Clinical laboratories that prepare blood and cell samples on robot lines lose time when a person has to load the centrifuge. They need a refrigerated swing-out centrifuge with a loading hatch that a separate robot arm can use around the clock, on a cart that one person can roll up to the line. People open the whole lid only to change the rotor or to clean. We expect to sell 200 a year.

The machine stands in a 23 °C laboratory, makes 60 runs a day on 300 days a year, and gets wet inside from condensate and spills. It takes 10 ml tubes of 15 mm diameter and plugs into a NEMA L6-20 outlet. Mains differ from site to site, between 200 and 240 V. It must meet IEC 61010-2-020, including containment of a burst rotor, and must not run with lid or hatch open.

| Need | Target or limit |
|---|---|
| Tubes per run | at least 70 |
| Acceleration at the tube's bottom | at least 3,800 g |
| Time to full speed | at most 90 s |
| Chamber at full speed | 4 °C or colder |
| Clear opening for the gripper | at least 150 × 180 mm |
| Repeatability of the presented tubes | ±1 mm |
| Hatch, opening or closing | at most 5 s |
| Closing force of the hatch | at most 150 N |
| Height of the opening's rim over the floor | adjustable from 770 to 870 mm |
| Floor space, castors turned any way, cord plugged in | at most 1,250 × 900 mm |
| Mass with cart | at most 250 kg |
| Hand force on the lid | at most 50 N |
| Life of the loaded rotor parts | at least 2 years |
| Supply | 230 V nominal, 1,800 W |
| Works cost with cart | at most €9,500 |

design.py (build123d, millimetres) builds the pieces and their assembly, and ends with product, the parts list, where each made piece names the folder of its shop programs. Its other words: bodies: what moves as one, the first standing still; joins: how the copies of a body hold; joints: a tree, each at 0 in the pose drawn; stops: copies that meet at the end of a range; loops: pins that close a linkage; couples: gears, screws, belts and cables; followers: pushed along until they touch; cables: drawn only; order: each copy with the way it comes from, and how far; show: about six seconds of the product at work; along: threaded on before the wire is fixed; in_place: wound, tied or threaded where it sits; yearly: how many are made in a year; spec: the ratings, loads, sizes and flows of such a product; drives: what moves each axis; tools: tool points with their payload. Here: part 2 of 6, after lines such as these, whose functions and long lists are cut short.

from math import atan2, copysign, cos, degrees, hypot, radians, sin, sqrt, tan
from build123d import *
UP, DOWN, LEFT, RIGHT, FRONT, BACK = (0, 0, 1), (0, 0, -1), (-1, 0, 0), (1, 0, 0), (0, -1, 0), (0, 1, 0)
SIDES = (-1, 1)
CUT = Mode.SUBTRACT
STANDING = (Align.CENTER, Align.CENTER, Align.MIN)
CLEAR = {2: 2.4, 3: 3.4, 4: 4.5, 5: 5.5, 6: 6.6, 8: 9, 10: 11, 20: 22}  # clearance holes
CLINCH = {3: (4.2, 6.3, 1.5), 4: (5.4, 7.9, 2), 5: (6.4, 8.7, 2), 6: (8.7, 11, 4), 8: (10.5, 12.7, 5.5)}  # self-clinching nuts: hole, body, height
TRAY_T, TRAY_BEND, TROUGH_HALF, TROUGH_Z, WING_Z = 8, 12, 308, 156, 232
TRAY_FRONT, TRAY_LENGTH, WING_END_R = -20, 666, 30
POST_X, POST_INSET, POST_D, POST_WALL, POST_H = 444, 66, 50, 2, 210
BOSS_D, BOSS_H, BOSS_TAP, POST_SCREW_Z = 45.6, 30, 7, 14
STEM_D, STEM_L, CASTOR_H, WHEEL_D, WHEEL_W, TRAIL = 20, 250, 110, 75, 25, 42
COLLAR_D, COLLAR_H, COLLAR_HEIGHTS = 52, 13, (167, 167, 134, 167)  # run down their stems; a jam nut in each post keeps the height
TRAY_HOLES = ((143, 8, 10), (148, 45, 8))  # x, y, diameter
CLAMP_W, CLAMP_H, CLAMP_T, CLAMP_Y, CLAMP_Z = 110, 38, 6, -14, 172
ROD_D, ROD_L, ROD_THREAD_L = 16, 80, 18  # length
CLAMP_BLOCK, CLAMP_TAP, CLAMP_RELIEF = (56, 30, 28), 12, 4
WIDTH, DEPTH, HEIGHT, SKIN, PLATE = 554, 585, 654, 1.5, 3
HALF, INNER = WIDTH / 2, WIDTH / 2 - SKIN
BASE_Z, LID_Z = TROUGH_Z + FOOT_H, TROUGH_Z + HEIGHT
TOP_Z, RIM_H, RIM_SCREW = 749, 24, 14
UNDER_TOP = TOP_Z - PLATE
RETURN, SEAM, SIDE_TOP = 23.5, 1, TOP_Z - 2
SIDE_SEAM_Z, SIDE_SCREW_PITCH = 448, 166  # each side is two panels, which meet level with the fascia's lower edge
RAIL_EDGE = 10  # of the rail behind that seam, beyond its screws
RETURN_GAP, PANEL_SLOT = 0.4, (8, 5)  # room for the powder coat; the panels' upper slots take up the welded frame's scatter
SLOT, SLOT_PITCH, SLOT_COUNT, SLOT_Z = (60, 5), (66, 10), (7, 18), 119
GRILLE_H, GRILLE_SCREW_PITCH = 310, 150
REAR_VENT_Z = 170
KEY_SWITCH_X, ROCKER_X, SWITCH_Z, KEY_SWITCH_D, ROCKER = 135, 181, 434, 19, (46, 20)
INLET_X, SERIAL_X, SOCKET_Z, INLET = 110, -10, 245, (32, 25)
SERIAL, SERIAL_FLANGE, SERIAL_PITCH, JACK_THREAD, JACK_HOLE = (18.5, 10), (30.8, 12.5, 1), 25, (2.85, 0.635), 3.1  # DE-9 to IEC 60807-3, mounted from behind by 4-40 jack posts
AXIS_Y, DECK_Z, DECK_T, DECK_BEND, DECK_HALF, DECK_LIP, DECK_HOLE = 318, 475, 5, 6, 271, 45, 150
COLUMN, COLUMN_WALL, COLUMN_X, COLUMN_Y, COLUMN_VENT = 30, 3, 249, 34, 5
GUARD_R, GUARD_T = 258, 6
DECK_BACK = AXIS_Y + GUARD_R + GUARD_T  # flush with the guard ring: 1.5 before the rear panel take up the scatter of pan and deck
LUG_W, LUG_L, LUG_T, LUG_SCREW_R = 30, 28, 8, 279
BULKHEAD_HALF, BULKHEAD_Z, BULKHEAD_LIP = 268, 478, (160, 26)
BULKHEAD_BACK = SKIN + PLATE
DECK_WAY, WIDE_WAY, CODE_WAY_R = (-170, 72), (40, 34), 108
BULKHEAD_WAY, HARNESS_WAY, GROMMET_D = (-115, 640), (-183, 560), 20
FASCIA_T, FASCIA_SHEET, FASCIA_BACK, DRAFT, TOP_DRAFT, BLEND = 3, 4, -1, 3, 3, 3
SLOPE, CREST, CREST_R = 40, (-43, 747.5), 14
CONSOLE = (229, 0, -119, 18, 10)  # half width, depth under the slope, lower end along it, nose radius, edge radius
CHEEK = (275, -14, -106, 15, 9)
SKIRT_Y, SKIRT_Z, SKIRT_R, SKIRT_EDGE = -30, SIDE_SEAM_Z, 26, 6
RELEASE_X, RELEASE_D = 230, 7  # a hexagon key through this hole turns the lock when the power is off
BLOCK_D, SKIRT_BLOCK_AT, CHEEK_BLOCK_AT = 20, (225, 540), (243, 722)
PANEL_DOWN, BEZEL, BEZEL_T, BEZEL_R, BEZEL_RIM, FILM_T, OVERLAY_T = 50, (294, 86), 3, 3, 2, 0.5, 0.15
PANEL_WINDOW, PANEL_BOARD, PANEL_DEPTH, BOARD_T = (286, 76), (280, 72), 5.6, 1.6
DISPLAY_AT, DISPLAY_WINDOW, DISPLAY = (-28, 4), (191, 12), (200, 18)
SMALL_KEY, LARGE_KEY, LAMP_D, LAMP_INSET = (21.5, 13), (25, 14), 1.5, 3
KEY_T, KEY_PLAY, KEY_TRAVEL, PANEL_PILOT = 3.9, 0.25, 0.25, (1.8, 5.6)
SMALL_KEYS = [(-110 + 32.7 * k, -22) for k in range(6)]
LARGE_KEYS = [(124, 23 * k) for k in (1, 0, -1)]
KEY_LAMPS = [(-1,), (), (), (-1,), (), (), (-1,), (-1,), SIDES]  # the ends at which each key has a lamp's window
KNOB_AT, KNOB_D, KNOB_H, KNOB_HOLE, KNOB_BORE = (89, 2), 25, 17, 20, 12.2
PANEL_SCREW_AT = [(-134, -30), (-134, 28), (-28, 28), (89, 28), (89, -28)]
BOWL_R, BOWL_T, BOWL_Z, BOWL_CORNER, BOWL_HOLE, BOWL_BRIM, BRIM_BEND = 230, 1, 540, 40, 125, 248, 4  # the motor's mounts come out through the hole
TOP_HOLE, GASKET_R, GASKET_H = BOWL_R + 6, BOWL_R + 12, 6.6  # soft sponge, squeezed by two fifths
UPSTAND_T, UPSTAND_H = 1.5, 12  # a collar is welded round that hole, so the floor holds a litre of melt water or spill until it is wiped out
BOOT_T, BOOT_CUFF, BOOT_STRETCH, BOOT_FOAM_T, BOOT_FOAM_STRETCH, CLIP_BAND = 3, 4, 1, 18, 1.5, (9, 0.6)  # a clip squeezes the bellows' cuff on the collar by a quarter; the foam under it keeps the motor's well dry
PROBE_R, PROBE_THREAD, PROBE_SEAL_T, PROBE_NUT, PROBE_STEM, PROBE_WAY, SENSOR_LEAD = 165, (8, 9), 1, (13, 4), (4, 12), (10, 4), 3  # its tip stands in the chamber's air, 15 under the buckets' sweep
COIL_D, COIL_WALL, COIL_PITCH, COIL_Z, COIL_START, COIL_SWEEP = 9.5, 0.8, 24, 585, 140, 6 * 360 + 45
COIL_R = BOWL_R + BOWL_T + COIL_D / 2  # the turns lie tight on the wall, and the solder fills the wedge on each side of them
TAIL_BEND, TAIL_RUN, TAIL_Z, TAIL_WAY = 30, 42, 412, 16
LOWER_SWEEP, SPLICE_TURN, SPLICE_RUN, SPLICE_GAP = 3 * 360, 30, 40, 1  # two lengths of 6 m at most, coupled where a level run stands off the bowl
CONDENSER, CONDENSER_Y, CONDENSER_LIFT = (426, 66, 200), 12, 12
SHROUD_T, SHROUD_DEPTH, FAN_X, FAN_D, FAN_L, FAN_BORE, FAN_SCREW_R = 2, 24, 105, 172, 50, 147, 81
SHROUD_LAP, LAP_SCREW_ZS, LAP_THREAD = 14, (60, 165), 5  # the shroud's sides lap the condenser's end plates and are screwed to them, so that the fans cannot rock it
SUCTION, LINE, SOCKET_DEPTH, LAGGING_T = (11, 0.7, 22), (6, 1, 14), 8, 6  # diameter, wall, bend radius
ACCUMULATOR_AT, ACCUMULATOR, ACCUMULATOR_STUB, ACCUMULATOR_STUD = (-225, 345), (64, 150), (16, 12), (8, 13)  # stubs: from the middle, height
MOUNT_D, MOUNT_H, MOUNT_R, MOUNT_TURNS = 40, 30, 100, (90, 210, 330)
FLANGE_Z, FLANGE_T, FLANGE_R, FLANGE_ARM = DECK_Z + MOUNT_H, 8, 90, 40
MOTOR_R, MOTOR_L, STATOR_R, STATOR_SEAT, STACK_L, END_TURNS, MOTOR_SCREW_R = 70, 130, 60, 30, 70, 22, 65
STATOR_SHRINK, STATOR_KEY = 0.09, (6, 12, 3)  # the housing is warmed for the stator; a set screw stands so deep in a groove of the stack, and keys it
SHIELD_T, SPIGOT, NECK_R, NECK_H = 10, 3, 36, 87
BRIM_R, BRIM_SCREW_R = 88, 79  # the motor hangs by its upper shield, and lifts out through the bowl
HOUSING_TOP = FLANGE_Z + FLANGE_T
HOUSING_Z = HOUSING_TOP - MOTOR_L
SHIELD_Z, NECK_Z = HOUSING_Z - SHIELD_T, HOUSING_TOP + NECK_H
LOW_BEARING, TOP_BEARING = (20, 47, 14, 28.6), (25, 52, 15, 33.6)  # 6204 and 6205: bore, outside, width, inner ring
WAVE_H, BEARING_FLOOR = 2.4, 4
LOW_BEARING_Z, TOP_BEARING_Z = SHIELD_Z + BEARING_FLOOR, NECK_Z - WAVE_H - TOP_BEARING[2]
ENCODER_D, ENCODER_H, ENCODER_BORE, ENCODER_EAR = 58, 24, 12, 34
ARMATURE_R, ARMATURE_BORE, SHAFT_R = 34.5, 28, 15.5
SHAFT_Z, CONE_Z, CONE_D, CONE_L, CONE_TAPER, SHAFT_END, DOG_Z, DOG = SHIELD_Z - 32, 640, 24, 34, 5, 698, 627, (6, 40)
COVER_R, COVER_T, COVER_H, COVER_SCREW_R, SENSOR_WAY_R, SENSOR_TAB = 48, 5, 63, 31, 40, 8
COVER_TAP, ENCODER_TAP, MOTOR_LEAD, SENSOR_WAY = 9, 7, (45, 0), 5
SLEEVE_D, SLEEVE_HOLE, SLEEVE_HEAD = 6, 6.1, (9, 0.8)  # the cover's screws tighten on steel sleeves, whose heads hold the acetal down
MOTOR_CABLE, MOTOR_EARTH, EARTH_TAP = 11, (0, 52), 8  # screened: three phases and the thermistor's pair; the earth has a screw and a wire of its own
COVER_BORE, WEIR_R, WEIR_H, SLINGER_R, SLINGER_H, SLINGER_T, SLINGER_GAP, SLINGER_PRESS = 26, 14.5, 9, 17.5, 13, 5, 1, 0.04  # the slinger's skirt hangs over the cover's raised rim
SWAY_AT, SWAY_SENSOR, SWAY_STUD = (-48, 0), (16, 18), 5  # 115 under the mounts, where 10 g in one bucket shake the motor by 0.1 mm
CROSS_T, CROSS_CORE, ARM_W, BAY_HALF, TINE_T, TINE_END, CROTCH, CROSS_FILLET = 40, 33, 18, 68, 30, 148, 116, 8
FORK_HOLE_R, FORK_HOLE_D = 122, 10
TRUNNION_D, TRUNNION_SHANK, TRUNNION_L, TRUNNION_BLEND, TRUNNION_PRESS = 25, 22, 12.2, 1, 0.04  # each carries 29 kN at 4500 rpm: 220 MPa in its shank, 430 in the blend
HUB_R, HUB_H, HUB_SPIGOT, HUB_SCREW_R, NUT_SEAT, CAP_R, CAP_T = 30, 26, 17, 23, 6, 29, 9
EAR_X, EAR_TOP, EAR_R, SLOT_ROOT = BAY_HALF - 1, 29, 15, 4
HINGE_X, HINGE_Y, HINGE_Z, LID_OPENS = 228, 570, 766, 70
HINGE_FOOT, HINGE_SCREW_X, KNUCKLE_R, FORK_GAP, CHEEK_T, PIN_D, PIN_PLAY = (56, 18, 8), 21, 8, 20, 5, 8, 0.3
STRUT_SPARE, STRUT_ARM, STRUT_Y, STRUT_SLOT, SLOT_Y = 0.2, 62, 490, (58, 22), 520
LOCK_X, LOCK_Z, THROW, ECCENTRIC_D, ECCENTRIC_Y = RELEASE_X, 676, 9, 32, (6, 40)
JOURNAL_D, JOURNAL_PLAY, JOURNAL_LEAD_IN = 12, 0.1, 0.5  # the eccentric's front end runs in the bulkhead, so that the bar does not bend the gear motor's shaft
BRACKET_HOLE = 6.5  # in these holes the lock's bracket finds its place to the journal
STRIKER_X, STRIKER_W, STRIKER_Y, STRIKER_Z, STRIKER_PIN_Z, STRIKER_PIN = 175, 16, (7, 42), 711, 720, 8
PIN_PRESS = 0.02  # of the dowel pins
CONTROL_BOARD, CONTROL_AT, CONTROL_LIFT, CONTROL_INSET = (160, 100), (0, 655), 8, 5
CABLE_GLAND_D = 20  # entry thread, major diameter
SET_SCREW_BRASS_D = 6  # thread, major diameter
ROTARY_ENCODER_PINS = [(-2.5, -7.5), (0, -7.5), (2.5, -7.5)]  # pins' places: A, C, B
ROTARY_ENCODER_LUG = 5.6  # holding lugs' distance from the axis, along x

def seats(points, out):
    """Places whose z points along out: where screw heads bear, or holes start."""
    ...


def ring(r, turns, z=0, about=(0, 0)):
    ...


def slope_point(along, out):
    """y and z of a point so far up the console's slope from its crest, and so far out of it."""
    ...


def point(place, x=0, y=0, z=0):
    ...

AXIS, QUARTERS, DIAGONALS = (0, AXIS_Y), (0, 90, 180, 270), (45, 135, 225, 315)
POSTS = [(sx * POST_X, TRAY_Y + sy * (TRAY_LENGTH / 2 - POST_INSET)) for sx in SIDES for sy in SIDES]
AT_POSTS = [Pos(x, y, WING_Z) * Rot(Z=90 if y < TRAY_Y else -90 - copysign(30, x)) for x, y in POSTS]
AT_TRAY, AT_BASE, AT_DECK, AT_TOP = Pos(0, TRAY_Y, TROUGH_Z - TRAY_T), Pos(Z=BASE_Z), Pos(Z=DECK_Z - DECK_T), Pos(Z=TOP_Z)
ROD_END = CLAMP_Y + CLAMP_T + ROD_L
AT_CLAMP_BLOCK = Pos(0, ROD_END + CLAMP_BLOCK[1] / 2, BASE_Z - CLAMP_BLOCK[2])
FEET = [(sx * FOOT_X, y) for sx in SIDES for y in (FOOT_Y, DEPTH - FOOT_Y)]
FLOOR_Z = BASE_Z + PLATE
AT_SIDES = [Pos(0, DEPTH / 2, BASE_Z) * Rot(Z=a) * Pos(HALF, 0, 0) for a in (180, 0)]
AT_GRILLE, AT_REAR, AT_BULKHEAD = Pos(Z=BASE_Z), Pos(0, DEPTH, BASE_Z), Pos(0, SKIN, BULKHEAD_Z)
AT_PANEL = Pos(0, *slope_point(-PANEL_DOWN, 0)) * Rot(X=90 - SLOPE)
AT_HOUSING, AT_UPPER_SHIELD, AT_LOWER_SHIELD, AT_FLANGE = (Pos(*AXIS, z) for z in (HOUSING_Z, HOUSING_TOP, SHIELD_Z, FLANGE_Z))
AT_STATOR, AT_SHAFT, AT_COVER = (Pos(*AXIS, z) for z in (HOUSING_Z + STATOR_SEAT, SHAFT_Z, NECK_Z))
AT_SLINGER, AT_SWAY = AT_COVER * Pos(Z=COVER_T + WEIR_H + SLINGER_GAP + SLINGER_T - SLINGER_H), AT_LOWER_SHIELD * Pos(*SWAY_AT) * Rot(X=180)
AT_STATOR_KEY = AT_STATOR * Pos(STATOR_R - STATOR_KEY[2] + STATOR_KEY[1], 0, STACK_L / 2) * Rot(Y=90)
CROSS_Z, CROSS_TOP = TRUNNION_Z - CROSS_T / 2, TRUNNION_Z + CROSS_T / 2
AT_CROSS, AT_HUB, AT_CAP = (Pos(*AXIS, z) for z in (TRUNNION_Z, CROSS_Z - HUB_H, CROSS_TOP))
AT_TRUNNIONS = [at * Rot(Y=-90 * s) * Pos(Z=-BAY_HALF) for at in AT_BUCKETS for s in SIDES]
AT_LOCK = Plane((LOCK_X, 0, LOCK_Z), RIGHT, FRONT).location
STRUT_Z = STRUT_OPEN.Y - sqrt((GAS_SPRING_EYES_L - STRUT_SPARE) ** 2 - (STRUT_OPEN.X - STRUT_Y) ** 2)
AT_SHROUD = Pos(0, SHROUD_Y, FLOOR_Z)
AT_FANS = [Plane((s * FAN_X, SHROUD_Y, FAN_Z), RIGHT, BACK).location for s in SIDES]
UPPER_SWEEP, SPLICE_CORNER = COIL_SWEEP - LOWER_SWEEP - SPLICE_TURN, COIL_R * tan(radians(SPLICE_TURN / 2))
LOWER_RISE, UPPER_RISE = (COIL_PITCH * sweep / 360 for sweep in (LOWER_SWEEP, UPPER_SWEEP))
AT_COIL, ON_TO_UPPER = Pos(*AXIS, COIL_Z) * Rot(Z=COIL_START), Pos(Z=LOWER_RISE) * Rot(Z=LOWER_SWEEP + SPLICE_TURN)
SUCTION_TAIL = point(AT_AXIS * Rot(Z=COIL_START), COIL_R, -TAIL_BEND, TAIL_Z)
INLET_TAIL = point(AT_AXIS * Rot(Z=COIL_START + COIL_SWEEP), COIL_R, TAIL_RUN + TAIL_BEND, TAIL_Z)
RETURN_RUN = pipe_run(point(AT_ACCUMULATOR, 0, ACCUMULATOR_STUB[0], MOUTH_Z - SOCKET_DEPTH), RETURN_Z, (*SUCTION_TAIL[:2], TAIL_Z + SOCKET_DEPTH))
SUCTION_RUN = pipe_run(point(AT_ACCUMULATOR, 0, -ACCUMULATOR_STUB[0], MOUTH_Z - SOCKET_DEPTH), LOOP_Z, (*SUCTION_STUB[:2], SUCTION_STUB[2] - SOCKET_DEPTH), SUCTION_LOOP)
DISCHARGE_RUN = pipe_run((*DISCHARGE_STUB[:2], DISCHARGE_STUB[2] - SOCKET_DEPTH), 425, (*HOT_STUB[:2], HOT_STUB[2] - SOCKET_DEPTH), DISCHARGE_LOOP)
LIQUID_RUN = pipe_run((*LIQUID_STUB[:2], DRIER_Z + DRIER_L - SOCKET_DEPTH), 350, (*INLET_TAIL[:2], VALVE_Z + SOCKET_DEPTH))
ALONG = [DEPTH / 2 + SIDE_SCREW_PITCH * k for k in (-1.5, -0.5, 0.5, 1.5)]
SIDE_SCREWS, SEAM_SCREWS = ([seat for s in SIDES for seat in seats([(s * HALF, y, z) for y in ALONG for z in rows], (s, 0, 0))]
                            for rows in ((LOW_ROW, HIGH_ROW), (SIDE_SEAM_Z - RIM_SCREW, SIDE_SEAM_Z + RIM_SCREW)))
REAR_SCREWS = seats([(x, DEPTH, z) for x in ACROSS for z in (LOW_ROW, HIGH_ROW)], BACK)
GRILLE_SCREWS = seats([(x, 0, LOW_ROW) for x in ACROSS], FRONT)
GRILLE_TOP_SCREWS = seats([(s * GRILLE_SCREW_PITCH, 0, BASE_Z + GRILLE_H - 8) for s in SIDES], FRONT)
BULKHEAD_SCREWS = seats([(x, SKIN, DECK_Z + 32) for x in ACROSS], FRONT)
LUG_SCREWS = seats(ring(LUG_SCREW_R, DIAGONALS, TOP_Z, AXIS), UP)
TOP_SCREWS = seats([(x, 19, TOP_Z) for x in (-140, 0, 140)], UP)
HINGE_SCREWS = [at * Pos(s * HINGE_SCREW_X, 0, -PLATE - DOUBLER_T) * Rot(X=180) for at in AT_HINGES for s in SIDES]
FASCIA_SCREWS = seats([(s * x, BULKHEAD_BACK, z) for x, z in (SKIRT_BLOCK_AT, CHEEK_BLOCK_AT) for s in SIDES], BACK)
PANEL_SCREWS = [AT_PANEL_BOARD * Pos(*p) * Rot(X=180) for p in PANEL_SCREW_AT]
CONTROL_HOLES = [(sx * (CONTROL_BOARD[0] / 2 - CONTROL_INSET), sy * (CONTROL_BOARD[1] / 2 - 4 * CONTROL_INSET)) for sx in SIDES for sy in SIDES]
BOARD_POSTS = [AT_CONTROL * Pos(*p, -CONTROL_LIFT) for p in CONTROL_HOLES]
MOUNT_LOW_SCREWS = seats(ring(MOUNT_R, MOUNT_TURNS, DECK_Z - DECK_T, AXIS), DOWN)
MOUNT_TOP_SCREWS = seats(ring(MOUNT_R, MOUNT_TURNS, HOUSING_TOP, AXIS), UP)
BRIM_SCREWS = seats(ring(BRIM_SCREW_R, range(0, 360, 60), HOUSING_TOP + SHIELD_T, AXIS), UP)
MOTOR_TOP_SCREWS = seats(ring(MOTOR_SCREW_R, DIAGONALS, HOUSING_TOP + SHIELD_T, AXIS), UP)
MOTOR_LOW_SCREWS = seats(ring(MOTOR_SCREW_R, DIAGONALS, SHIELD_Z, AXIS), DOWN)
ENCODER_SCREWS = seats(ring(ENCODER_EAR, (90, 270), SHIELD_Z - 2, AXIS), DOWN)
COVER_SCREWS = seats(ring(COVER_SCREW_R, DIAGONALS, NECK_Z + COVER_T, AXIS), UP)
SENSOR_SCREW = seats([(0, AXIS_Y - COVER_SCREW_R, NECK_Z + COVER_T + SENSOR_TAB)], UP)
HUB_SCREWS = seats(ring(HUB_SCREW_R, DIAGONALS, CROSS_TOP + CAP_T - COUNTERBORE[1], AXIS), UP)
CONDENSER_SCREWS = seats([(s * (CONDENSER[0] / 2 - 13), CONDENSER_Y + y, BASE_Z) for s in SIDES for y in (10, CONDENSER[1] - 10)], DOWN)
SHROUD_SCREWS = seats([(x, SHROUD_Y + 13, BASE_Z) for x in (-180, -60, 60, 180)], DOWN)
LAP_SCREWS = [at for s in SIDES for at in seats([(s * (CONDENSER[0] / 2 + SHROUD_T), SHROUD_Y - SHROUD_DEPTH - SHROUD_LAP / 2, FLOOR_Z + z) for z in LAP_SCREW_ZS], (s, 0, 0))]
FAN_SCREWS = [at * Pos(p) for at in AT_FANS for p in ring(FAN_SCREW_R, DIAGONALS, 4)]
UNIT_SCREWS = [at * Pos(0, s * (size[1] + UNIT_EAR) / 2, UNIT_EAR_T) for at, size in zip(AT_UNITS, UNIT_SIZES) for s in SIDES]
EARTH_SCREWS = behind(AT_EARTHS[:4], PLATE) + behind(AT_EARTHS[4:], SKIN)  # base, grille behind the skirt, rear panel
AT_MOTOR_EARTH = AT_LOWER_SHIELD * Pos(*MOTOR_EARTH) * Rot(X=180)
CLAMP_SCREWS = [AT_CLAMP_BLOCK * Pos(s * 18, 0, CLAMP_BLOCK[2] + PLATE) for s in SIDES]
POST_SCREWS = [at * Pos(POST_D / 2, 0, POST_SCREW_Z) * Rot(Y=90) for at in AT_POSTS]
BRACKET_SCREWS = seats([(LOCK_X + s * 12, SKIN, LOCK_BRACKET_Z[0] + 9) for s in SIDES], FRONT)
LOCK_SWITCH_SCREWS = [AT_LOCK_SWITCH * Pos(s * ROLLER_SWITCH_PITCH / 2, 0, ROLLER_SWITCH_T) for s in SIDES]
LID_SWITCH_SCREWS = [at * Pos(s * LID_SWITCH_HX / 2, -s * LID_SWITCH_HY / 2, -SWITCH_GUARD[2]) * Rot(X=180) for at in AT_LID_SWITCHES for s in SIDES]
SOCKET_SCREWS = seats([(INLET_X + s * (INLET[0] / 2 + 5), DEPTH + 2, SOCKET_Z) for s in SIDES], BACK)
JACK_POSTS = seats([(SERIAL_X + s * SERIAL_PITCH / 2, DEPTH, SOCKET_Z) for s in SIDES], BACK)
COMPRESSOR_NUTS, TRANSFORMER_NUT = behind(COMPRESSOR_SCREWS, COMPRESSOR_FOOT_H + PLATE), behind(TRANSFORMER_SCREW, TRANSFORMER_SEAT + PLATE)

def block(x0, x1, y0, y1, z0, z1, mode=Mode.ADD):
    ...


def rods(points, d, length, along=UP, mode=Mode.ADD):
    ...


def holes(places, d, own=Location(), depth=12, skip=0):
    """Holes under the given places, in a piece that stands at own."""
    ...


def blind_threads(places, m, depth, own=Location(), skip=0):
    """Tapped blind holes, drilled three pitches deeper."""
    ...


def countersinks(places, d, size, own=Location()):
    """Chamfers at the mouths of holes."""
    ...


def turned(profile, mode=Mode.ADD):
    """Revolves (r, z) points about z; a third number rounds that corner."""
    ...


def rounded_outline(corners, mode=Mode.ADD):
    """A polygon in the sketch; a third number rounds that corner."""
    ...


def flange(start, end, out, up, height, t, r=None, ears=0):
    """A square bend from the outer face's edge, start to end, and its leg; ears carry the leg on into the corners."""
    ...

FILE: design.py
def pan(x0, x1, y0, y1, up, height, t, ears=0, sides=(LEFT, RIGHT, FRONT, BACK)):
    """A sheet with its outer face on z = 0 and a flange on each named side; sizes are outside."""
    x0, x1, y0, y1 = (v + way * 2 * t * (side in sides) for v, way, side in ((x0, 1, LEFT), (x1, -1, RIGHT), (y0, 1, FRONT), (y1, -1, BACK)))
    block(x0, x1, y0, y1, 0, t * up[2])
    edges = {LEFT: ((x0, y0, 0), (x0, y1, 0)), RIGHT: ((x1, y0, 0), (x1, y1, 0)), FRONT: ((x0, y0, 0), (x1, y0, 0)), BACK: ((x0, y1, 0), (x1, y1, 0))}
    for side in sides:
        flange(*edges[side], side, up, height, t, ears=ears and (ears + t - 0.1 if side[1] else ears - 0.1))


def octagon(flats, corner, mode=Mode.ADD):
    rounded_outline([(x, y, corner) for x, y, _ in ring(flats / 2 / cos(radians(22.5)), [22.5 + 45 * k for k in range(8)])], mode)


def upright_slots(places, own):
    """The slots of a panel's upper screws, in a piece that stands at own."""
    with BuildSketch(*[Plane(Plane(own.inverse() * at).origin, UP, Plane(own.inverse() * at).z_dir) for at in places]) as slots:
        SlotOverall(*PANEL_SLOT)
    return slots.sketch


def vent_panel(height, vent_z):
    """A flat panel between the side panels' returns, with its field of slots, as a sketch."""
    with BuildSketch(Plane.XZ) as panel:
        Rectangle(WIDTH - 2 * (RETURN + SEAM), height, align=(Align.CENTER, Align.MIN))
        with Locations((0, vent_z)), GridLocations(*SLOT_PITCH, *SLOT_COUNT):
            SlotOverall(*SLOT, mode=CUT)
    return panel.sketch


def tube_along(path, d, wall):
    with BuildSketch(Plane(path @ 0, z_dir=path % 0)) as section:
        Circle(d / 2)
        Circle(d / 2 - wall, mode=CUT)
    sweep(section.sketch, path)


# Cart

def make_cart_tray():
    bend, end = TRAY_BEND + TRAY_T, TRAY_LENGTH / 2
    top, root = WING_Z - TROUGH_Z + TRAY_T, TROUGH_HALF + bend + 8
    with BuildPart() as tray:
        with BuildSketch(Plane.XZ):
            rounded_outline([(0, 0), (TROUGH_HALF + TRAY_T, 0, bend), (TROUGH_HALF + TRAY_T, top - TRAY_T, TRAY_BEND), (root, top - TRAY_T), (root, top),
                             (TROUGH_HALF, top, bend), (TROUGH_HALF, TRAY_T, TRAY_BEND), (0, TRAY_T)])
        extrude(amount=end, both=True)
        with BuildSketch(Plane.XY.offset(top)):
            edge, tip = POST_X + WING_END_R, end - POST_INSET + 21
            rounded_outline([(root, -end), (edge, -tip, WING_END_R), (edge, tip, WING_END_R), (root, end)])
        extrude(amount=-TRAY_T)
        holes(seats([(x, y, WING_Z) for x, y in POSTS[2:]], UP), CLEAR[STEM_D], AT_TRAY)
        for x, y, d in TRAY_HOLES:
            holes(seats([(x, y, TROUGH_Z)], UP), d, AT_TRAY)
        mirror(about=Plane.YZ)
    return tray.part


BOSS_PROFILE = [(STEM_D / 2, 0), (BOSS_D / 2 - 4, 0), (BOSS_D / 2 - 4, 6), (BOSS_D / 2, 6), (BOSS_D / 2, BOSS_H - 1), (BOSS_D / 2 - 1, BOSS_H), (STEM_D / 2, BOSS_H)]  # the step takes the weld


def make_post_boss():
    with BuildPart() as boss:
        turned(BOSS_PROFILE)
        blind_threads(POST_SCREWS[:1], 4, BOSS_TAP, AT_POSTS[0], (POST_D - BOSS_D) / 2)
    return boss.part


def make_post():
    with BuildPart() as post:
        Cylinder(POST_D / 2, POST_H, align=STANDING)
        Hole(POST_D / 2 - POST_WALL)
        holes(POST_SCREWS[:1], CLEAR[4], AT_POSTS[0])
    return post.part


COLLAR_PROFILE = [(STEM_D / 2, 0), (COLLAR_D / 2 - 1, 0), (COLLAR_D / 2, 1), (COLLAR_D / 2, COLLAR_H - 1), (COLLAR_D / 2 - 1, COLLAR_H), (STEM_D / 2, COLLAR_H)]
TOMMY_D, TOMMY_DEPTH, TOMMY_TURNS = 8, 10, (0, 90, 180, 270)


def make_stem_collar():
    with BuildPart() as collar:
        turned(COLLAR_PROFILE)
        holes([Rot(Z=a) * Pos(COLLAR_D / 2, 0, COLLAR_H / 2) * Rot(Y=90) for a in TOMMY_TURNS], TOMMY_D, depth=TOMMY_DEPTH)
        rods([(0, 0, COLLAR_H / 2)], SET_SCREW_BRASS_D, COLLAR_D / 2, RIGHT, CUT)
    return collar.part


def make_clamp_plate():
    with BuildPart() as plate:
        with BuildSketch(Plane.XZ):
            rounded_outline([(-CLAMP_W / 2, 0), (CLAMP_W / 2, 0), (CLAMP_W / 2, CLAMP_H, 5), (-CLAMP_W / 2, CLAMP_H, 5)])
            with Locations((0, CLAMP_Z - TROUGH_Z)):
                Circle(CLEAR[10] / 2, mode=CUT)
        extrude(amount=-CLAMP_T)
    return plate.part


ROD_PROFILE = [(0, 0), (ROD_D / 2 - 0.5, 0), (ROD_D / 2, 0.5), (ROD_D / 2, ROD_L), (5, ROD_L), (5, ROD_L + ROD_THREAD_L - 1), (4, ROD_L + ROD_THREAD_L), (0, ROD_L + ROD_THREAD_L)]
ROD_TAP = 22


def make_clamp_rod():
    with BuildPart() as rod:
        turned(ROD_PROFILE)
        blind_threads([Rot(X=180)], 10, ROD_TAP)
    return rod.part


def make_clamp_block():
    with BuildPart() as piece:
        Box(*CLAMP_BLOCK, align=STANDING)
        holes(seats([(0, ROD_END, CLAMP_Z)], FRONT), 10, AT_CLAMP_BLOCK, CLAMP_BLOCK[1])
        holes(seats([(0, ROD_END, CLAMP_Z)], FRONT), CLEAR[10], AT_CLAMP_BLOCK, CLAMP_RELIEF)
        blind_threads(CLAMP_SCREWS, 6, CLAMP_TAP, AT_CLAMP_BLOCK, PLATE)
    return piece.part


# Frame and cabinet

def make_base_pan():
    with BuildPart() as base:
        pan(-INNER, INNER, SKIN, DEPTH - SKIN, UP, RIM_H, PLATE)
        holes(SIDE_SCREWS + REAR_SCREWS + GRILLE_SCREWS, CLINCH[4][0], AT_BASE)
        holes(CONDENSER_SCREWS + SHROUD_SCREWS + EARTH_SCREWS[:4], CLEAR[4], AT_BASE)
        holes(UNIT_SCREWS, 4, AT_BASE)
        holes(COMPRESSOR_NUTS, CLINCH[6][0], AT_BASE)
        holes(TRANSFORMER_NUT, CLINCH[8][0], AT_BASE)
        holes(CLAMP_SCREWS, CLEAR[6], AT_BASE)
        holes(seats([(*p, BASE_Z) for p in (*FEET, ACCUMULATOR_AT)], DOWN), CLEAR[8], AT_BASE)
    return base.part


COLUMN_H = DECK_Z - DECK_T - FLOOR_Z


def make_column():
    with BuildPart() as column:
        with BuildSketch():
            RectangleRounded(COLUMN, COLUMN, 1.5 * COLUMN_WALL)
            RectangleRounded(COLUMN - 2 * COLUMN_WALL, COLUMN - 2 * COLUMN_WALL, 0.5 * COLUMN_WALL, mode=CUT)
        extrude(amount=COLUMN_H)
        holes(seats([(0, COLUMN / 2, COLUMN_H / 2)], BACK), COLUMN_VENT)
    return column.part


def make_motor_deck():
    lip_y = BULKHEAD_BACK + DECK_T + DECK_BEND
    with BuildPart() as deck:
        block(-DECK_HALF, DECK_HALF, lip_y, DECK_BACK, 0, DECK_T)
        flange((-DECK_HALF, lip_y, 0), (DECK_HALF, lip_y, 0), FRONT, UP, DECK_LIP, DECK_T, DECK_BEND)
        for at, d in ((AXIS, DECK_HOLE), (DECK_WAY, WIDE_WAY[0]), ((0, AXIS_Y - CODE_WAY_R), GROMMET_D), ((0, AXIS_Y - PROBE_R), PROBE_WAY[0]), (SUCTION_TAIL[:2], TAIL_WAY), (INLET_TAIL[:2], TAIL_WAY)):
            rods([(*at, 0)], d, DECK_T, mode=CUT)
        holes(MOUNT_LOW_SCREWS, CLEAR[8], AT_DECK)
        holes(BULKHEAD_SCREWS, 5, AT_DECK)
        holes(GRILLE_TOP_SCREWS, 4, AT_DECK)
    return deck.part


GUARD_H = UNDER_TOP - DECK_Z


def make_guard_ring():
    with BuildPart() as guard:
        Cylinder(GUARD_R + GUARD_T, GUARD_H, align=STANDING)
        Hole(GUARD_R)
    return guard.part

def make_ring_lug():
    outside = GUARD_R + GUARD_T
    with BuildPart() as lug:
        with BuildSketch():
            rounded_outline([(-5, -LUG_W / 2), (LUG_L, -LUG_W / 2, 8), (LUG_L, LUG_W / 2, 8), (-5, LUG_W / 2)])
            with Locations((-outside, 0)):
                Circle(outside, mode=CUT)
            with Locations((LUG_SCREW_R - outside, 0)):
                Circle(3, mode=CUT)
        extrude(amount=LUG_T)
    return lug.part


def make_strut_lug():
    rise = STRUT_Z - DECK_Z
    with BuildPart() as lug:
        with BuildSketch(Plane.YZ):
            rounded_outline([(-12, 0), (28, 0), (12, rise + 12, 10), (-12, rise + 12, 10)])
            with Locations((0, rise)):
                Circle((PIN_D + PIN_PLAY) / 2, mode=CUT)
        extrude(amount=CHEEK_T / 2, both=True)
    return lug.part


def make_top_plate():
    half, back, notch = INNER - 2 * PLATE, DEPTH - SKIN - 2 * PLATE, 58
    with BuildPart() as top:
        block(-half, half, SKIN, back, 0, -PLATE)
        block(PLATE - notch, notch - PLATE, back, DEPTH - SKIN, 0, -PLATE)  # it covers the guard ring
        for s in SIDES:
            flange((s * half, SKIN + PLATE, 0), (s * half, back, 0), (s, 0, 0), DOWN, RIM_H, PLATE)
            flange((s * notch, back, 0), (s * half, back, 0), BACK, DOWN, RIM_H, PLATE)
        with BuildSketch():
            with Locations(AXIS):
                Circle(TOP_HOLE)
            with Locations(HARNESS_WAY):
                Circle(GROMMET_D / 2)
            with Locations([(s * HINGE_X, SLOT_Y) for s in SIDES]):
                SlotOverall(*STRUT_SLOT, rotation=90)
            with Locations([(s * STRIKER_X, 0) for s in SIDES]):
                RectangleRounded(STRIKER_W + 4, 2 * STRIKER_Y[1] + 4, 2)
        extrude(amount=-PLATE, mode=CUT)
        holes(LUG_SCREWS + HINGE_SCREWS, CLEAR[6], AT_TOP)
        holes(TOP_SCREWS, CLEAR[5], AT_TOP)
        holes(SIDE_SCREWS + REAR_SCREWS, CLINCH[4][0], AT_TOP)
    return top.part


def make_bulkhead():
    top = UNDER_TOP - BULKHEAD_Z - 2 * PLATE
    with BuildPart() as wall:
        block(-BULKHEAD_HALF, BULKHEAD_HALF, 0, PLATE, 0, top)
        flange((-BULKHEAD_LIP[0], 0, top), (BULKHEAD_LIP[0], 0, top), UP, BACK, BULKHEAD_LIP[1], PLATE)
        with BuildSketch(Plane.XZ):  # the strikers' tongues swing out through these
            with Locations([(s * STRIKER_X, top) for s in SIDES]):
                RectangleRounded(STRIKER_W + 4, 2 * (BULKHEAD_Z + top - STRIKER_Z), 2)
        extrude(amount=-PLATE, mode=CUT)
        holes(BULKHEAD_SCREWS + FASCIA_SCREWS, CLEAR[5], AT_BULKHEAD)
        holes(BRACKET_SCREWS, BRACKET_HOLE, AT_BULKHEAD)
        holes(GRILLE_TOP_SCREWS, CLEAR[4], AT_BULKHEAD)
        holes(TOP_SCREWS, CLINCH[5][0], AT_BULKHEAD)
        holes(BOARD_POSTS + LID_SWITCH_SCREWS, 3, AT_BULKHEAD, 16)
        holes(LOCK_SWITCH_SCREWS, 2, AT_BULKHEAD)
        holes([AT_LOCK], JOURNAL_D, AT_BULKHEAD)  # the eccentric's bearing
        holes(seats([(BULKHEAD_WAY[0], 0, BULKHEAD_WAY[1])], FRONT), WIDE_WAY[0], AT_BULKHEAD)
    return wall.part


def side_sheet(low, high):
    """A side's sheet between two levels, with its returns; its origin lies on the base."""
    flat, low, high = DEPTH / 2 + RETURN_GAP - 2 * SKIN, low - BASE_Z, high - BASE_Z
    with BuildPart() as sheet:
        block(-SKIN, 0, -flat, flat, low, high)
        for s in SIDES:
            flange((0, s * flat, low), (0, s * flat, high), (0, s, 0), LEFT, RETURN, SKIN)
    return sheet.part


def make_side_panel():
    with BuildPart() as panel:
        add(side_sheet(SIDE_SEAM_Z + SEAM / 2, SIDE_TOP))
        holes(SEAM_SCREWS[9::2], CLEAR[4], AT_SIDES[1])
        extrude(upright_slots(SIDE_SCREWS[9::2], AT_SIDES[1]), SKIN, LEFT, mode=CUT)
    return panel.part


def make_lower_side_panel():
    with BuildPart() as panel:
        add(side_sheet(BASE_Z, SIDE_SEAM_Z - SEAM / 2))
        holes(SIDE_SCREWS[8::2] + SEAM_SCREWS[8::2], CLEAR[4], AT_SIDES[1])
    return panel.part


def make_side_rail():
    with BuildPart() as rail:
        with BuildSketch(Plane.YZ.offset(-SKIN)):
            with Locations((0, SIDE_SEAM_Z - BASE_Z)):
                RectangleRounded(ALONG[-1] - ALONG[0] + 2 * RAIL_EDGE, 2 * (RIM_SCREW + RAIL_EDGE), 3)
        extrude(amount=-PLATE)
        holes(SEAM_SCREWS[8:], 4, AT_SIDES[1])
    return rail.part


def make_grille():
    with BuildPart() as grille:
        extrude(vent_panel(GRILLE_H, SLOT_Z), -SKIN)
        holes(GRILLE_SCREWS + GRILLE_TOP_SCREWS + EARTH_SCREWS[4:5], CLEAR[4], AT_GRILLE)
        with BuildSketch(Plane.XZ):
            with Locations((KEY_SWITCH_X, SWITCH_Z - BASE_Z)):
                Circle(KEY_SWITCH_D / 2 + 0.1)
            with Locations((ROCKER_X, SWITCH_Z - BASE_Z)):
                Rectangle(*ROCKER)
        extrude(amount=-SKIN, mode=CUT)
    return grille.part


def make_rear_panel():
    with BuildPart() as panel:
        extrude(vent_panel(SIDE_TOP - BASE_Z, REAR_VENT_Z), SKIN)
        holes(REAR_SCREWS[::2] + EARTH_SCREWS[5:], CLEAR[4], AT_REAR)
        extrude(upright_slots(REAR_SCREWS[1::2], AT_REAR), SKIN, FRONT, mode=CUT)
        holes(SOCKET_SCREWS, CLINCH[3][0], AT_REAR)
        holes(JACK_POSTS, JACK_HOLE, AT_REAR)
        with BuildSketch(Plane.XZ):
            for x, size in ((INLET_X, INLET), (SERIAL_X, SERIAL)):
                with Locations((x, SOCKET_Z - BASE_Z)):
                    Rectangle(*size)
        extrude(amount=SKIN, mode=CUT)
    return panel.part


# Fascia and control panel

def fascia_tier(half, out, along, nose, edge, inset, back):
    """One step of the sloping console, drafted toward the back."""
    top_lean, lean, s, c = tan(radians(TOP_DRAFT)), tan(radians(DRAFT)), sin(radians(SLOPE)), cos(radians(SLOPE))
    tip, top, half, front = slope_point(along + inset, out - inset), TOP_Z - inset, half - inset, -150
    run = (top + top_lean * tip[0] - tip[1]) / (c - top_lean * s)
    with BuildPart() as tier:
        with BuildSketch(Plane.YZ):
            rounded_outline([(back, top + top_lean * back), (tip[0] + run * s, tip[1] + run * c, CREST_R - inset), (*tip, nose - inset), (back, tip[1] - (back - tip[0]) * s / c)])
        extrude(amount=WIDTH, both=True)
        with BuildSketch(Plane.XY.offset(SKIRT_Z)):
            rounded_outline([(k * (half + y * lean), y) for k, y in ((1, back), (-1, back), (-1, front), (1, front))])
        extrude(amount=HEIGHT, mode=Mode.INTERSECT)
        fillet([e for e in tier.edges() if abs(e.center().X) > half / 2 and e.center().Y < back - 1], edge - inset)
    return tier.part


def fascia_body(inset, back):
    """The fascia as a solid, so far inside its outer face, reaching to y = back."""
    lean, half, front = tan(radians(DRAFT)), CHEEK[0] - inset, SKIRT_Y + inset
    with BuildPart() as body:
        with BuildSketch(Plane.XY.offset(SKIRT_Z - 10)):
            rounded_outline([(half + back * lean, back), (-half - back * lean, back), *[(k * (half + front * lean), front, SKIRT_R - inset) for k in SIDES]])
        extrude(amount=LOCK_Z - SKIRT_Z + 10)
        split(bisect_by=Plane((0, 0, SKIRT_Z + inset), z_dir=(0, lean, 1)))
        fillet([e for e in body.edges() if e.center().Z < SKIRT_Z + 20 and e.center().Y < back - 1], SKIRT_EDGE - inset)
        add(fascia_tier(*CHEEK, inset, back))
        add(fascia_tier(*CONSOLE, inset, back))
        fillet([e for e in body.edges() if is_crease(body.part, e) and e.center().Y < back - 1], BLEND + inset)
    return body.part


def is_crease(part, edge):
    """Whether two faces meet at an angle along this edge."""
    faces = [f for f in part.faces() if any(edge.is_same(e) for e in f.edges())]
    return len(faces) == 2 and faces[0].normal_at(edge @ 0.5).get_angle(faces[1].normal_at(edge @ 0.5)) > 2


def make_fascia():
    with BuildPart() as fascia:
        add(fascia_body(0, 20))
        add(fascia_body(FASCIA_T, 25), mode=CUT)
        split(bisect_by=Plane.XZ.offset(-FASCIA_BACK))
        with BuildSketch(Plane(AT_PANEL)):
            RectangleRounded(*PANEL_WINDOW, 4)
        extrude(amount=-FASCIA_T - 0.5, mode=CUT)
        rods([(RELEASE_X, 0, LOCK_Z)], RELEASE_D, 100, FRONT, CUT)
    return fascia.part


SKIRT_BLOCK_L = SKIN - SKIRT_Y - FASCIA_T
CHEEK_FACE = slope_point(0, CHEEK[1] - FASCIA_T)
CHEEK_BLOCK_L = SKIN - CHEEK_FACE[0] + (CHEEK_FACE[1] - CHEEK_BLOCK_AT[1]) * tan(radians(SLOPE))
BLOCK_TAP = 14


def make_skirt_block():
    with BuildPart() as piece:
        Cylinder(BLOCK_D / 2, SKIRT_BLOCK_L, align=STANDING)
        blind_threads([Rot(X=180)], 5, BLOCK_TAP)
    return piece.part


def make_cheek_block():
    with BuildPart() as piece:
        Cylinder(BLOCK_D / 2, CHEEK_BLOCK_L + BLOCK_D, align=STANDING)
        split(bisect_by=Plane(Pos(Z=CHEEK_BLOCK_L) * Rot(X=-SLOPE)), keep=Keep.BOTTOM)
        blind_threads([Rot(X=180)], 5, BLOCK_TAP)
    return piece.part


FILM = (BEZEL[0] - 2 * BEZEL_RIM, BEZEL[1] - 2 * BEZEL_RIM)


def panel_openings(mode):
    """The keys', the knob's and the display's openings, in the sketch."""
    for places, (w, h) in ((SMALL_KEYS, SMALL_KEY), (LARGE_KEYS, LARGE_KEY)):
        with Locations(places):
            Ellipse(w / 2 + KEY_PLAY, h / 2 + KEY_PLAY, mode=mode)
    with Locations(KNOB_AT):
        Circle(KNOB_HOLE / 2, mode=mode)
    with Locations(DISPLAY_AT):
        RectangleRounded(*DISPLAY_WINDOW, 1.6, mode=mode)


def make_panel_bezel():
    with BuildPart() as bezel:
        with BuildSketch():
            RectangleRounded(*BEZEL, BEZEL_R)
        extrude(amount=BEZEL_T)
        with BuildSketch(Plane.XY.offset(BEZEL_T)):
            RectangleRounded(FILM[0] + 0.4, FILM[1] + 0.4, 2.2)
        extrude(amount=-FILM_T - OVERLAY_T, mode=CUT)
        with BuildSketch():  # the back, which carries the board
            RectangleRounded(PANEL_WINDOW[0] - 1.4, PANEL_WINDOW[1] - 1.4, 4)
            for places, (w, h) in ((SMALL_KEYS, SMALL_KEY), (LARGE_KEYS, LARGE_KEY)):
                with Locations(places):
                    RectangleRounded(w + 2, h + 2, 3.5, mode=CUT)
            with Locations(DISPLAY_AT):
                RectangleRounded(DISPLAY[0] + 3, DISPLAY[1] + 3, 3.5, mode=CUT)
        extrude(amount=-PANEL_DEPTH)
        with BuildSketch(Plane.XY.offset(BEZEL_T)):
            panel_openings(Mode.ADD)
        extrude(amount=-BEZEL_T - PANEL_DEPTH, mode=CUT)
        holes(PANEL_SCREWS, PANEL_PILOT[0], AT_PANEL, PANEL_PILOT[1], BOARD_T)
    return bezel.part


def make_panel_film():
    with BuildPart() as film:
        with BuildSketch():
            RectangleRounded(*FILM, 2)
            panel_openings(CUT)
        extrude(amount=FILM_T)
    return film.part


def make_panel_overlay():
    """The keypad's clear skin: it is closed over keys, lamps and display. Its glue stops 3 short of each key, so that it gives both ways."""
    with BuildPart() as overlay:
        with BuildSketch():
            RectangleRounded(*FILM, 2)
            with Locations(KNOB_AT):
                Circle(KNOB_HOLE / 2, mode=CUT)
        extrude(amount=OVERLAY_T)
    return overlay.part


def flat_key(size, lamps):
    """It lies between the overlay and its switch."""
    w, h = size
    with BuildPart() as key:
        with BuildSketch():
            Ellipse(w / 2, h / 2)
            for end in lamps:
                with Locations((end * (w / 2 - LAMP_INSET), 0)):
                    Circle(LAMP_D / 2, mode=CUT)
        extrude(amount=KEY_T)
    return key.part


def make_small_key():
    return flat_key(SMALL_KEY, KEY_LAMPS[1])


def make_lamp_key():
    return flat_key(SMALL_KEY, KEY_LAMPS[0])


def make_large_key():
    return flat_key(LARGE_KEY, KEY_LAMPS[6])


def make_stop_key():
    return flat_key(LARGE_KEY, KEY_LAMPS[8])


def bare_board(size, screws, d):
    with BuildPart() as board:
        with BuildSketch():
            Rectangle(*size)
            with Locations(screws):
                Circle(d / 2, mode=CUT)
        extrude(amount=BOARD_T)
    return board.part


def make_panel_board():
    with BuildPart() as board:
        add(bare_board(PANEL_BOARD, PANEL_SCREW_AT, 2.7))
        with BuildSketch(), Locations(KNOB_AT):
            with Locations(ROTARY_ENCODER_PINS):
                Circle(0.5)
            with GridLocations(2 * ROTARY_ENCODER_LUG, 0, 2, 1):
                SlotOverall(2.8, 1.5, rotation=90)
        extrude(amount=BOARD_T, mode=CUT)
    return board.part


def make_control_board():
    return bare_board(CONTROL_BOARD, CONTROL_HOLES, 3.2)


# Chamber and cooling

BOWL_H, PROBE_HOLE = UNDER_TOP - BOWL_Z, PROBE_THREAD[0] + 0.2


def make_bowl():
    outside = BOWL_R + BOWL_T
    with BuildPart() as bowl:
        turned([(BOWL_HOLE, 0), (BOWL_R, 0, BOWL_CORNER), (BOWL_R, BOWL_H, BRIM_BEND + BOWL_T), (BOWL_BRIM, BOWL_H), (BOWL_BRIM, BOWL_H - BOWL_T),
                (outside, BOWL_H - BOWL_T, BRIM_BEND), (outside, -BOWL_T, BOWL_CORNER + BOWL_T), (BOWL_HOLE, -BOWL_T)])
        rods([(0, -PROBE_R, 0)], PROBE_HOLE, BOWL_T, DOWN, CUT)
    return bowl.part


def make_bowl_collar():
    with BuildPart() as collar:
        Cylinder(BOWL_HOLE + UPSTAND_T, UPSTAND_H, align=STANDING)
        Hole(BOWL_HOLE)
    return collar.part


def winding(sweep, count=24):
    """The turns round the bowl from +x upward, which start and end level."""
    step = sweep / count
    climb, edges = COIL_PITCH * step / 360 / (2 * COIL_R * tan(radians(step / 2))), []
    for k in range(count):
        points = [ring(COIL_R, [a], COIL_PITCH * a / 360)[0] for a in (step * (k + n / 15) for n in range(16))]
        ways = [Vector(point(Rot(Z=step * n), 0, 1, climb * (0 < n < count))).normalized() for n in (k, k + 1)]
        edges.append(Edge.make_tangent_arc(points[0], ways[0], points[-1]) if 0 < k < count - 1 else Edge.make_spline(points, ways))
    return edges


def suction_tail(low):
    """The path from a level up to the lower coil's first turn; in that coil's frame."""
    with BuildLine() as path:
        Line((COIL_R, -TAIL_BEND, low - COIL_Z), (COIL_R, -TAIL_BEND, -TAIL_BEND))
        TangentArc((COIL_R, -TAIL_BEND, -TAIL_BEND), (COIL_R, 0, 0), tangent=UP)
    return path.wire()


def splice_run(short):
    """The path from the lower coil's last turn to so far before the upper one's first."""
    with BuildLine() as path:
        FilletPolyline(point(Rot(Z=LOWER_SWEEP), COIL_R, 0, LOWER_RISE), point(ON_TO_UPPER, COIL_R, -SPLICE_CORNER), point(ON_TO_UPPER, COIL_R, -short), radius=TAIL_BEND)
    return path.wire()


def inlet_tail(low):
    """The path from the upper coil's last turn outward, and down to a level outside the turns; in that coil's frame."""
    end, reach = Rot(Z=UPPER_SWEEP) * Pos(COIL_R, 0, UPPER_RISE), TAIL_RUN + TAIL_BEND
    with BuildLine() as path:
        FilletPolyline(point(end), point(end, 0, reach), point(end, 0, reach, low - COIL_Z - LOWER_RISE - UPPER_RISE), radius=TAIL_BEND)
    return path.wire()


def make_evaporator_coil():
    """The lower turns; their tail hangs down through the deck to the return pipe."""
    with BuildPart() as coil:
        tube_along(Wire([*suction_tail(TAIL_Z).edges(), *winding(LOWER_SWEEP), *splice_run(SPLICE_RUN + SPLICE_GAP).edges()]), COIL_D, COIL_WALL)
    return coil.part


def make_inlet_coil():
    """The upper turns; their tail hangs down through the deck to the expansion valve."""
    with BuildPart() as coil:
        tube_along(Wire([Edge.make_line((COIL_R, -SPLICE_RUN), (COIL_R, 0)), *winding(UPPER_SWEEP), *inlet_tail(TAIL_Z).edges()]), COIL_D, COIL_WALL)
    return coil.part


GASKET_PROFILE = [(BOWL_R + 1, -PLATE + 0.8), (BOWL_R + 4, -PLATE), (TOP_HOLE, -PLATE), (TOP_HOLE, 0), (GASKET_R, 0), (GASKET_R - 0.5, GASKET_H, 1.5), (BOWL_R + 1.2, GASKET_H, 1.5)]


def make_rim_gasket():
    with BuildPart() as gasket:
        turned(GASKET_PROFILE)
    return gasket.part


def pipe(corners, d, wall, bend):
    with BuildPart() as tube:
        with BuildLine() as path:
            FilletPolyline([c - corners[0] for c in corners], radius=bend)
        tube_along(path.wire(), d, wall)
    return tube.part


def make_return_pipe():
    return pipe(RETURN_RUN, *SUCTION)


def make_suction_pipe():
    return pipe(SUCTION_RUN, *SUCTION)


def make_discharge_pipe():
    return pipe(DISCHARGE_RUN, *LINE)


def make_liquid_pipe():
    return pipe(LIQUID_RUN, *LINE)


def make_fan_shroud():
    bend, lip = 2 * SHROUD_T, SHROUD_DEPTH - 0.5
    half, top = CONDENSER[0] / 2 + SHROUD_T - bend, CONDENSER_LIFT + CONDENSER[2] - bend
    with BuildPart() as shroud:
        block(-half, half, -SHROUD_T, 0, bend, top)
        flange((-half, 0, top), (half, 0, top), UP, FRONT, lip, SHROUD_T)
        for s in SIDES:
            flange((s * half, 0, 3 * bend), (s * half, 0, top), (s, 0, 0), FRONT, SHROUD_DEPTH + SHROUD_LAP, SHROUD_T)
        flange((-half + 2 * bend, -SHROUD_T, bend), (half - 2 * bend, -SHROUD_T, bend), DOWN, BACK, SHROUD_DEPTH, SHROUD_T)
        holes(AT_FANS, FAN_BORE, AT_SHROUD, SHROUD_T)
        holes(FAN_SCREWS + SHROUD_SCREWS, CLINCH[4][0], AT_SHROUD)
        holes(LAP_SCREWS, CLEAR[4], AT_SHROUD, SHROUD_T)
    return shroud.part


# Spindle motor

HOUSING_PROFILE = [(STATOR_R - 2, 0), (MOTOR_R - 0.5, 0), (MOTOR_R, 0.5), (MOTOR_R, MOTOR_L - 0.5), (MOTOR_R - 0.5, MOTOR_L), (STATOR_R + 0.5, MOTOR_L), (STATOR_R, MOTOR_L - 0.5),
                   (STATOR_R, STATOR_SEAT), (STATOR_R - 2.5, STATOR_SEAT), (STATOR_R - 2.5, 0.5)]
HOUSING_TAP = 14


def make_motor_housing():
    with BuildPart() as housing:
        turned(HOUSING_PROFILE)
        blind_threads(MOTOR_TOP_SCREWS, 5, HOUSING_TAP, AT_HOUSING, SHIELD_T)
        blind_threads(MOTOR_LOW_SCREWS, 5, HOUSING_TAP, AT_HOUSING, SHIELD_T)
        holes([AT_STATOR_KEY], STATOR_KEY[0], AT_HOUSING, 2 * STATOR_KEY[1], -STATOR_KEY[1])
    return housing.part


TOP_SEAT_R, LOW_SEAT_R = TOP_BEARING[1] / 2, LOW_BEARING[1] / 2
SEAT_FLOOR = TOP_BEARING_Z - HOUSING_TOP - 0.3  # the outer ring floats above it, under the wave washer
UPPER_SHIELD_PROFILE = [(TOP_SEAT_R - 3, -SPIGOT), (STATOR_R - 0.53, -SPIGOT), (STATOR_R - 0.03, 0.5 - SPIGOT), (STATOR_R - 0.03, 0), (BRIM_R, 0), (BRIM_R, SHIELD_T), (NECK_R, SHIELD_T),
                        (NECK_R, NECK_H - 0.5), (NECK_R - 0.5, NECK_H), (TOP_SEAT_R + 0.5, NECK_H), (TOP_SEAT_R, NECK_H - 0.5), (TOP_SEAT_R, SEAT_FLOOR), (TOP_SEAT_R - 3, SEAT_FLOOR)]


def make_upper_shield():
    with BuildPart() as shield:
        turned(UPPER_SHIELD_PROFILE)
        holes(MOTOR_TOP_SCREWS, CLEAR[5], AT_UPPER_SHIELD)
        holes(BRIM_SCREWS, CLEAR[6], AT_UPPER_SHIELD)
        blind_threads(COVER_SCREWS, 4, COVER_TAP, AT_UPPER_SHIELD, COVER_T)
        blind_threads(SENSOR_SCREW, 3, COVER_TAP, AT_UPPER_SHIELD, SENSOR_TAB + COVER_T)
    return shield.part


LOW_SEAT_TOP = BEARING_FLOOR + LOW_BEARING[2]
LOWER_SHIELD_PROFILE = [(19, 0), (MOTOR_R - 0.5, 0), (MOTOR_R, 0.5), (MOTOR_R, SHIELD_T), (STATOR_R - 2.53, SHIELD_T), (STATOR_R - 2.53, SHIELD_T + SPIGOT - 0.5), (STATOR_R - 3.03, SHIELD_T + SPIGOT),
                        (32, SHIELD_T + SPIGOT), (32, LOW_SEAT_TOP), (LOW_SEAT_R + 0.5, LOW_SEAT_TOP), (LOW_SEAT_R, LOW_SEAT_TOP - 0.5), (LOW_SEAT_R, BEARING_FLOOR), (19, BEARING_FLOOR)]

def make_lower_shield():
    with BuildPart() as shield:
        turned(LOWER_SHIELD_PROFILE)
        holes(MOTOR_LOW_SCREWS, CLEAR[5], AT_LOWER_SHIELD)
        blind_threads(ENCODER_SCREWS, 3, ENCODER_TAP, AT_LOWER_SHIELD, 2)
        blind_threads([AT_SWAY], SWAY_STUD, ENCODER_TAP, AT_LOWER_SHIELD)
        blind_threads([AT_MOTOR_EARTH], 4, EARTH_TAP, AT_LOWER_SHIELD)
        rods([(*MOTOR_LEAD, 0)], CABLE_GLAND_D, SHIELD_T + SPIGOT, mode=CUT)
    return shield.part


def make_motor_flange():
    with BuildPart() as plate:
        with BuildSketch() as outline:
            Circle(FLANGE_R)
            for a in MOUNT_TURNS:
                with Locations(Rot(Z=a) * Pos(MOUNT_R / 2, 0)):
                    SlotCenterToCenter(MOUNT_R, FLANGE_ARM)
            fillet([v for v in outline.vertices() if abs(hypot(v.X, v.Y) - FLANGE_R) < 0.01 and abs(v.Y) > 1], 8)
            Circle(MOTOR_R + 0.5, mode=CUT)
        extrude(amount=FLANGE_T)
        holes(MOUNT_TOP_SCREWS, CLEAR[8], AT_FLANGE)
        holes(BRIM_SCREWS, 6, AT_FLANGE, FLANGE_T, SHIELD_T)
    return plate.part


CONE_TOP_R = (CONE_D - CONE_L / CONE_TAPER) / 2
STACK_TOP = HOUSING_Z + STATOR_SEAT + STACK_L
SHAFT_PROFILE = [(r, z - SHAFT_Z) for r, z in [
    (0, SHAFT_Z), (ENCODER_BORE / 2 - 0.5, SHAFT_Z), (ENCODER_BORE / 2, SHAFT_Z + 0.5), (ENCODER_BORE / 2, SHIELD_Z + 1), (LOW_BEARING[0] / 2 - 0.5, SHIELD_Z + 1), (LOW_BEARING[0] / 2, SHIELD_Z + 2),
    (LOW_BEARING[0] / 2, SHIELD_Z + LOW_SEAT_TOP), (ARMATURE_BORE / 2 - 0.5, SHIELD_Z + LOW_SEAT_TOP), (ARMATURE_BORE / 2, SHIELD_Z + LOW_SEAT_TOP + 1), (ARMATURE_BORE / 2, STACK_TOP), (SHAFT_R, STACK_TOP),
    (SHAFT_R, TOP_BEARING_Z), (TOP_BEARING[0] / 2, TOP_BEARING_Z), (TOP_BEARING[0] / 2, NECK_Z - 2), (CONE_D / 2, NECK_Z), (CONE_D / 2, CONE_Z), (CONE_TOP_R, CONE_Z + CONE_L),
    (6, CONE_Z + CONE_L), (6, SHAFT_END - 1.2), (4.8, SHAFT_END), (0, SHAFT_END)]]


def make_spindle_shaft():
    with BuildPart() as shaft:
        turned(SHAFT_PROFILE)
        rods([(-SHAFT_R, 0, DOG_Z - SHAFT_Z)], DOG[0] - PIN_PRESS, 2 * SHAFT_R, RIGHT, CUT)
    return shaft.part


COVER_PROFILE = [(COVER_BORE / 2, 0), (NECK_R + 0.1, 0), (NECK_R + 0.1, -SPIGOT), (COVER_R - 4, -SPIGOT), (COVER_R - 4, COVER_T - COVER_H), (COVER_R - 1, COVER_T - COVER_H), (COVER_R, COVER_T - COVER_H + 2),
                 (COVER_R, COVER_T - 3), (COVER_R - 3, COVER_T), (WEIR_R, COVER_T), (WEIR_R, COVER_T + WEIR_H), (COVER_BORE / 2, COVER_T + WEIR_H)]


def make_motor_cover():
    with BuildPart() as cover:
        turned(COVER_PROFILE)
        holes(COVER_SCREWS, SLEEVE_HOLE, AT_COVER)
        holes(SENSOR_SCREW, CLEAR[3], AT_COVER, SENSOR_TAB + COVER_T + 1)
        rods([(0, -SENSOR_WAY_R, -SPIGOT)], SENSOR_WAY, COVER_T + SPIGOT, mode=CUT)
    return cover.part


SLINGER_BORE, SKIRT_H = (CONE_D - SLINGER_PRESS) / 2, SLINGER_H - SLINGER_T
SLINGER_PROFILE = [(WEIR_R + SLINGER_GAP, 0), (SLINGER_R, 0), (SLINGER_R, SLINGER_H - 2), (SLINGER_R - 2, SLINGER_H), (SLINGER_BORE, SLINGER_H), (SLINGER_BORE, SKIRT_H + 0.5), (SLINGER_BORE + 0.5, SKIRT_H),
                   (WEIR_R + SLINGER_GAP, SKIRT_H)]


def make_slinger():
    with BuildPart() as slinger:
        turned(SLINGER_PROFILE)
    return slinger.part


LIP_R, CUFF_R, CUFF_Z = COVER_R - BOOT_STRETCH, BOWL_HOLE + UPSTAND_T - BOOT_STRETCH, 1.5  # as moulded, before lip and cuff are stretched on
BELLOWS_PROFILE = [(LIP_R, 34), (LIP_R + BOOT_T, 34), (LIP_R + BOOT_T, 24), (66, 22.5, 3), (68.5, UPSTAND_H + BOOT_T), (CUFF_R + BOOT_CUFF, UPSTAND_H + 2, 3), (CUFF_R + BOOT_CUFF, CUFF_Z), (CUFF_R, CUFF_Z),
                   (CUFF_R, UPSTAND_H), (67, UPSTAND_H), (64.3, 20.6), (LIP_R, 22.2)]


def make_bellows():
    with BuildPart() as boot:
        turned(BELLOWS_PROFILE)
    return boot.part


def make_bellows_insulation():
    """Closed-cell foam that fills the collar; it is stretched on the motor's cover, so that no warm air gets past."""
    with BuildPart() as foam:
        Cylinder(BOWL_HOLE, BOOT_FOAM_T, align=STANDING)
        Hole(COVER_R - BOOT_FOAM_STRETCH)
    return foam.part


# Rotor

def make_rotor_cross():
    shift, back = ARM_W / sqrt(2), BAY_HALF + TINE_T
    half_arm = [(CROSS_CORE - shift, CROSS_CORE, CROSS_FILLET), (BAY_HALF, BAY_HALF + shift, 2 * CROSS_FILLET), (BAY_HALF, TINE_END, 3), (back, TINE_END, 5), (back, CROTCH, 2 * CROSS_FILLET)]
    arm = [(y, x, r) for x, y, r in half_arm] + half_arm[::-1]
    with BuildPart() as cross:
        with BuildSketch():
            rounded_outline([(*point(Rot(Z=a), x, y)[:2], r) for a in QUARTERS for x, y, r in arm])
            Circle(HUB_SPIGOT, mode=CUT)
            with PolarLocations(FORK_HOLE_R, 4, 45):
                Circle(FORK_HOLE_D / 2, mode=CUT)
        extrude(amount=CROSS_T / 2, both=True)
        holes(HUB_SCREWS, CLEAR[5], AT_CROSS, 2 * CROSS_T)
        holes(AT_TRUNNIONS, TRUNNION_SHANK, AT_CROSS, TINE_T + 3)
        countersinks(AT_TRUNNIONS, TRUNNION_SHANK, TRUNNION_BLEND, AT_CROSS)
    return cross.part


SHANK_R = (TRUNNION_SHANK + TRUNNION_PRESS) / 2
TRUNNION_PROFILE = [(0, 1 - TINE_T), (SHANK_R - 0.5, 1 - TINE_T), (SHANK_R, 2.5 - TINE_T), (SHANK_R, 0, TRUNNION_BLEND), (TRUNNION_D / 2, 0), (TRUNNION_D / 2, TRUNNION_L, SLOT_ROOT), (0, TRUNNION_L)]


def make_trunnion():
    with BuildPart() as pin:
        turned(TRUNNION_PROFILE)
    return pin.part


HUB_TOP, HUB_CONE = HUB_H + CROSS_T, CONE_Z - CROSS_Z + HUB_H
HUB_SEAT, SPIGOT_R = HUB_TOP - NUT_SEAT, HUB_SPIGOT - 0.005
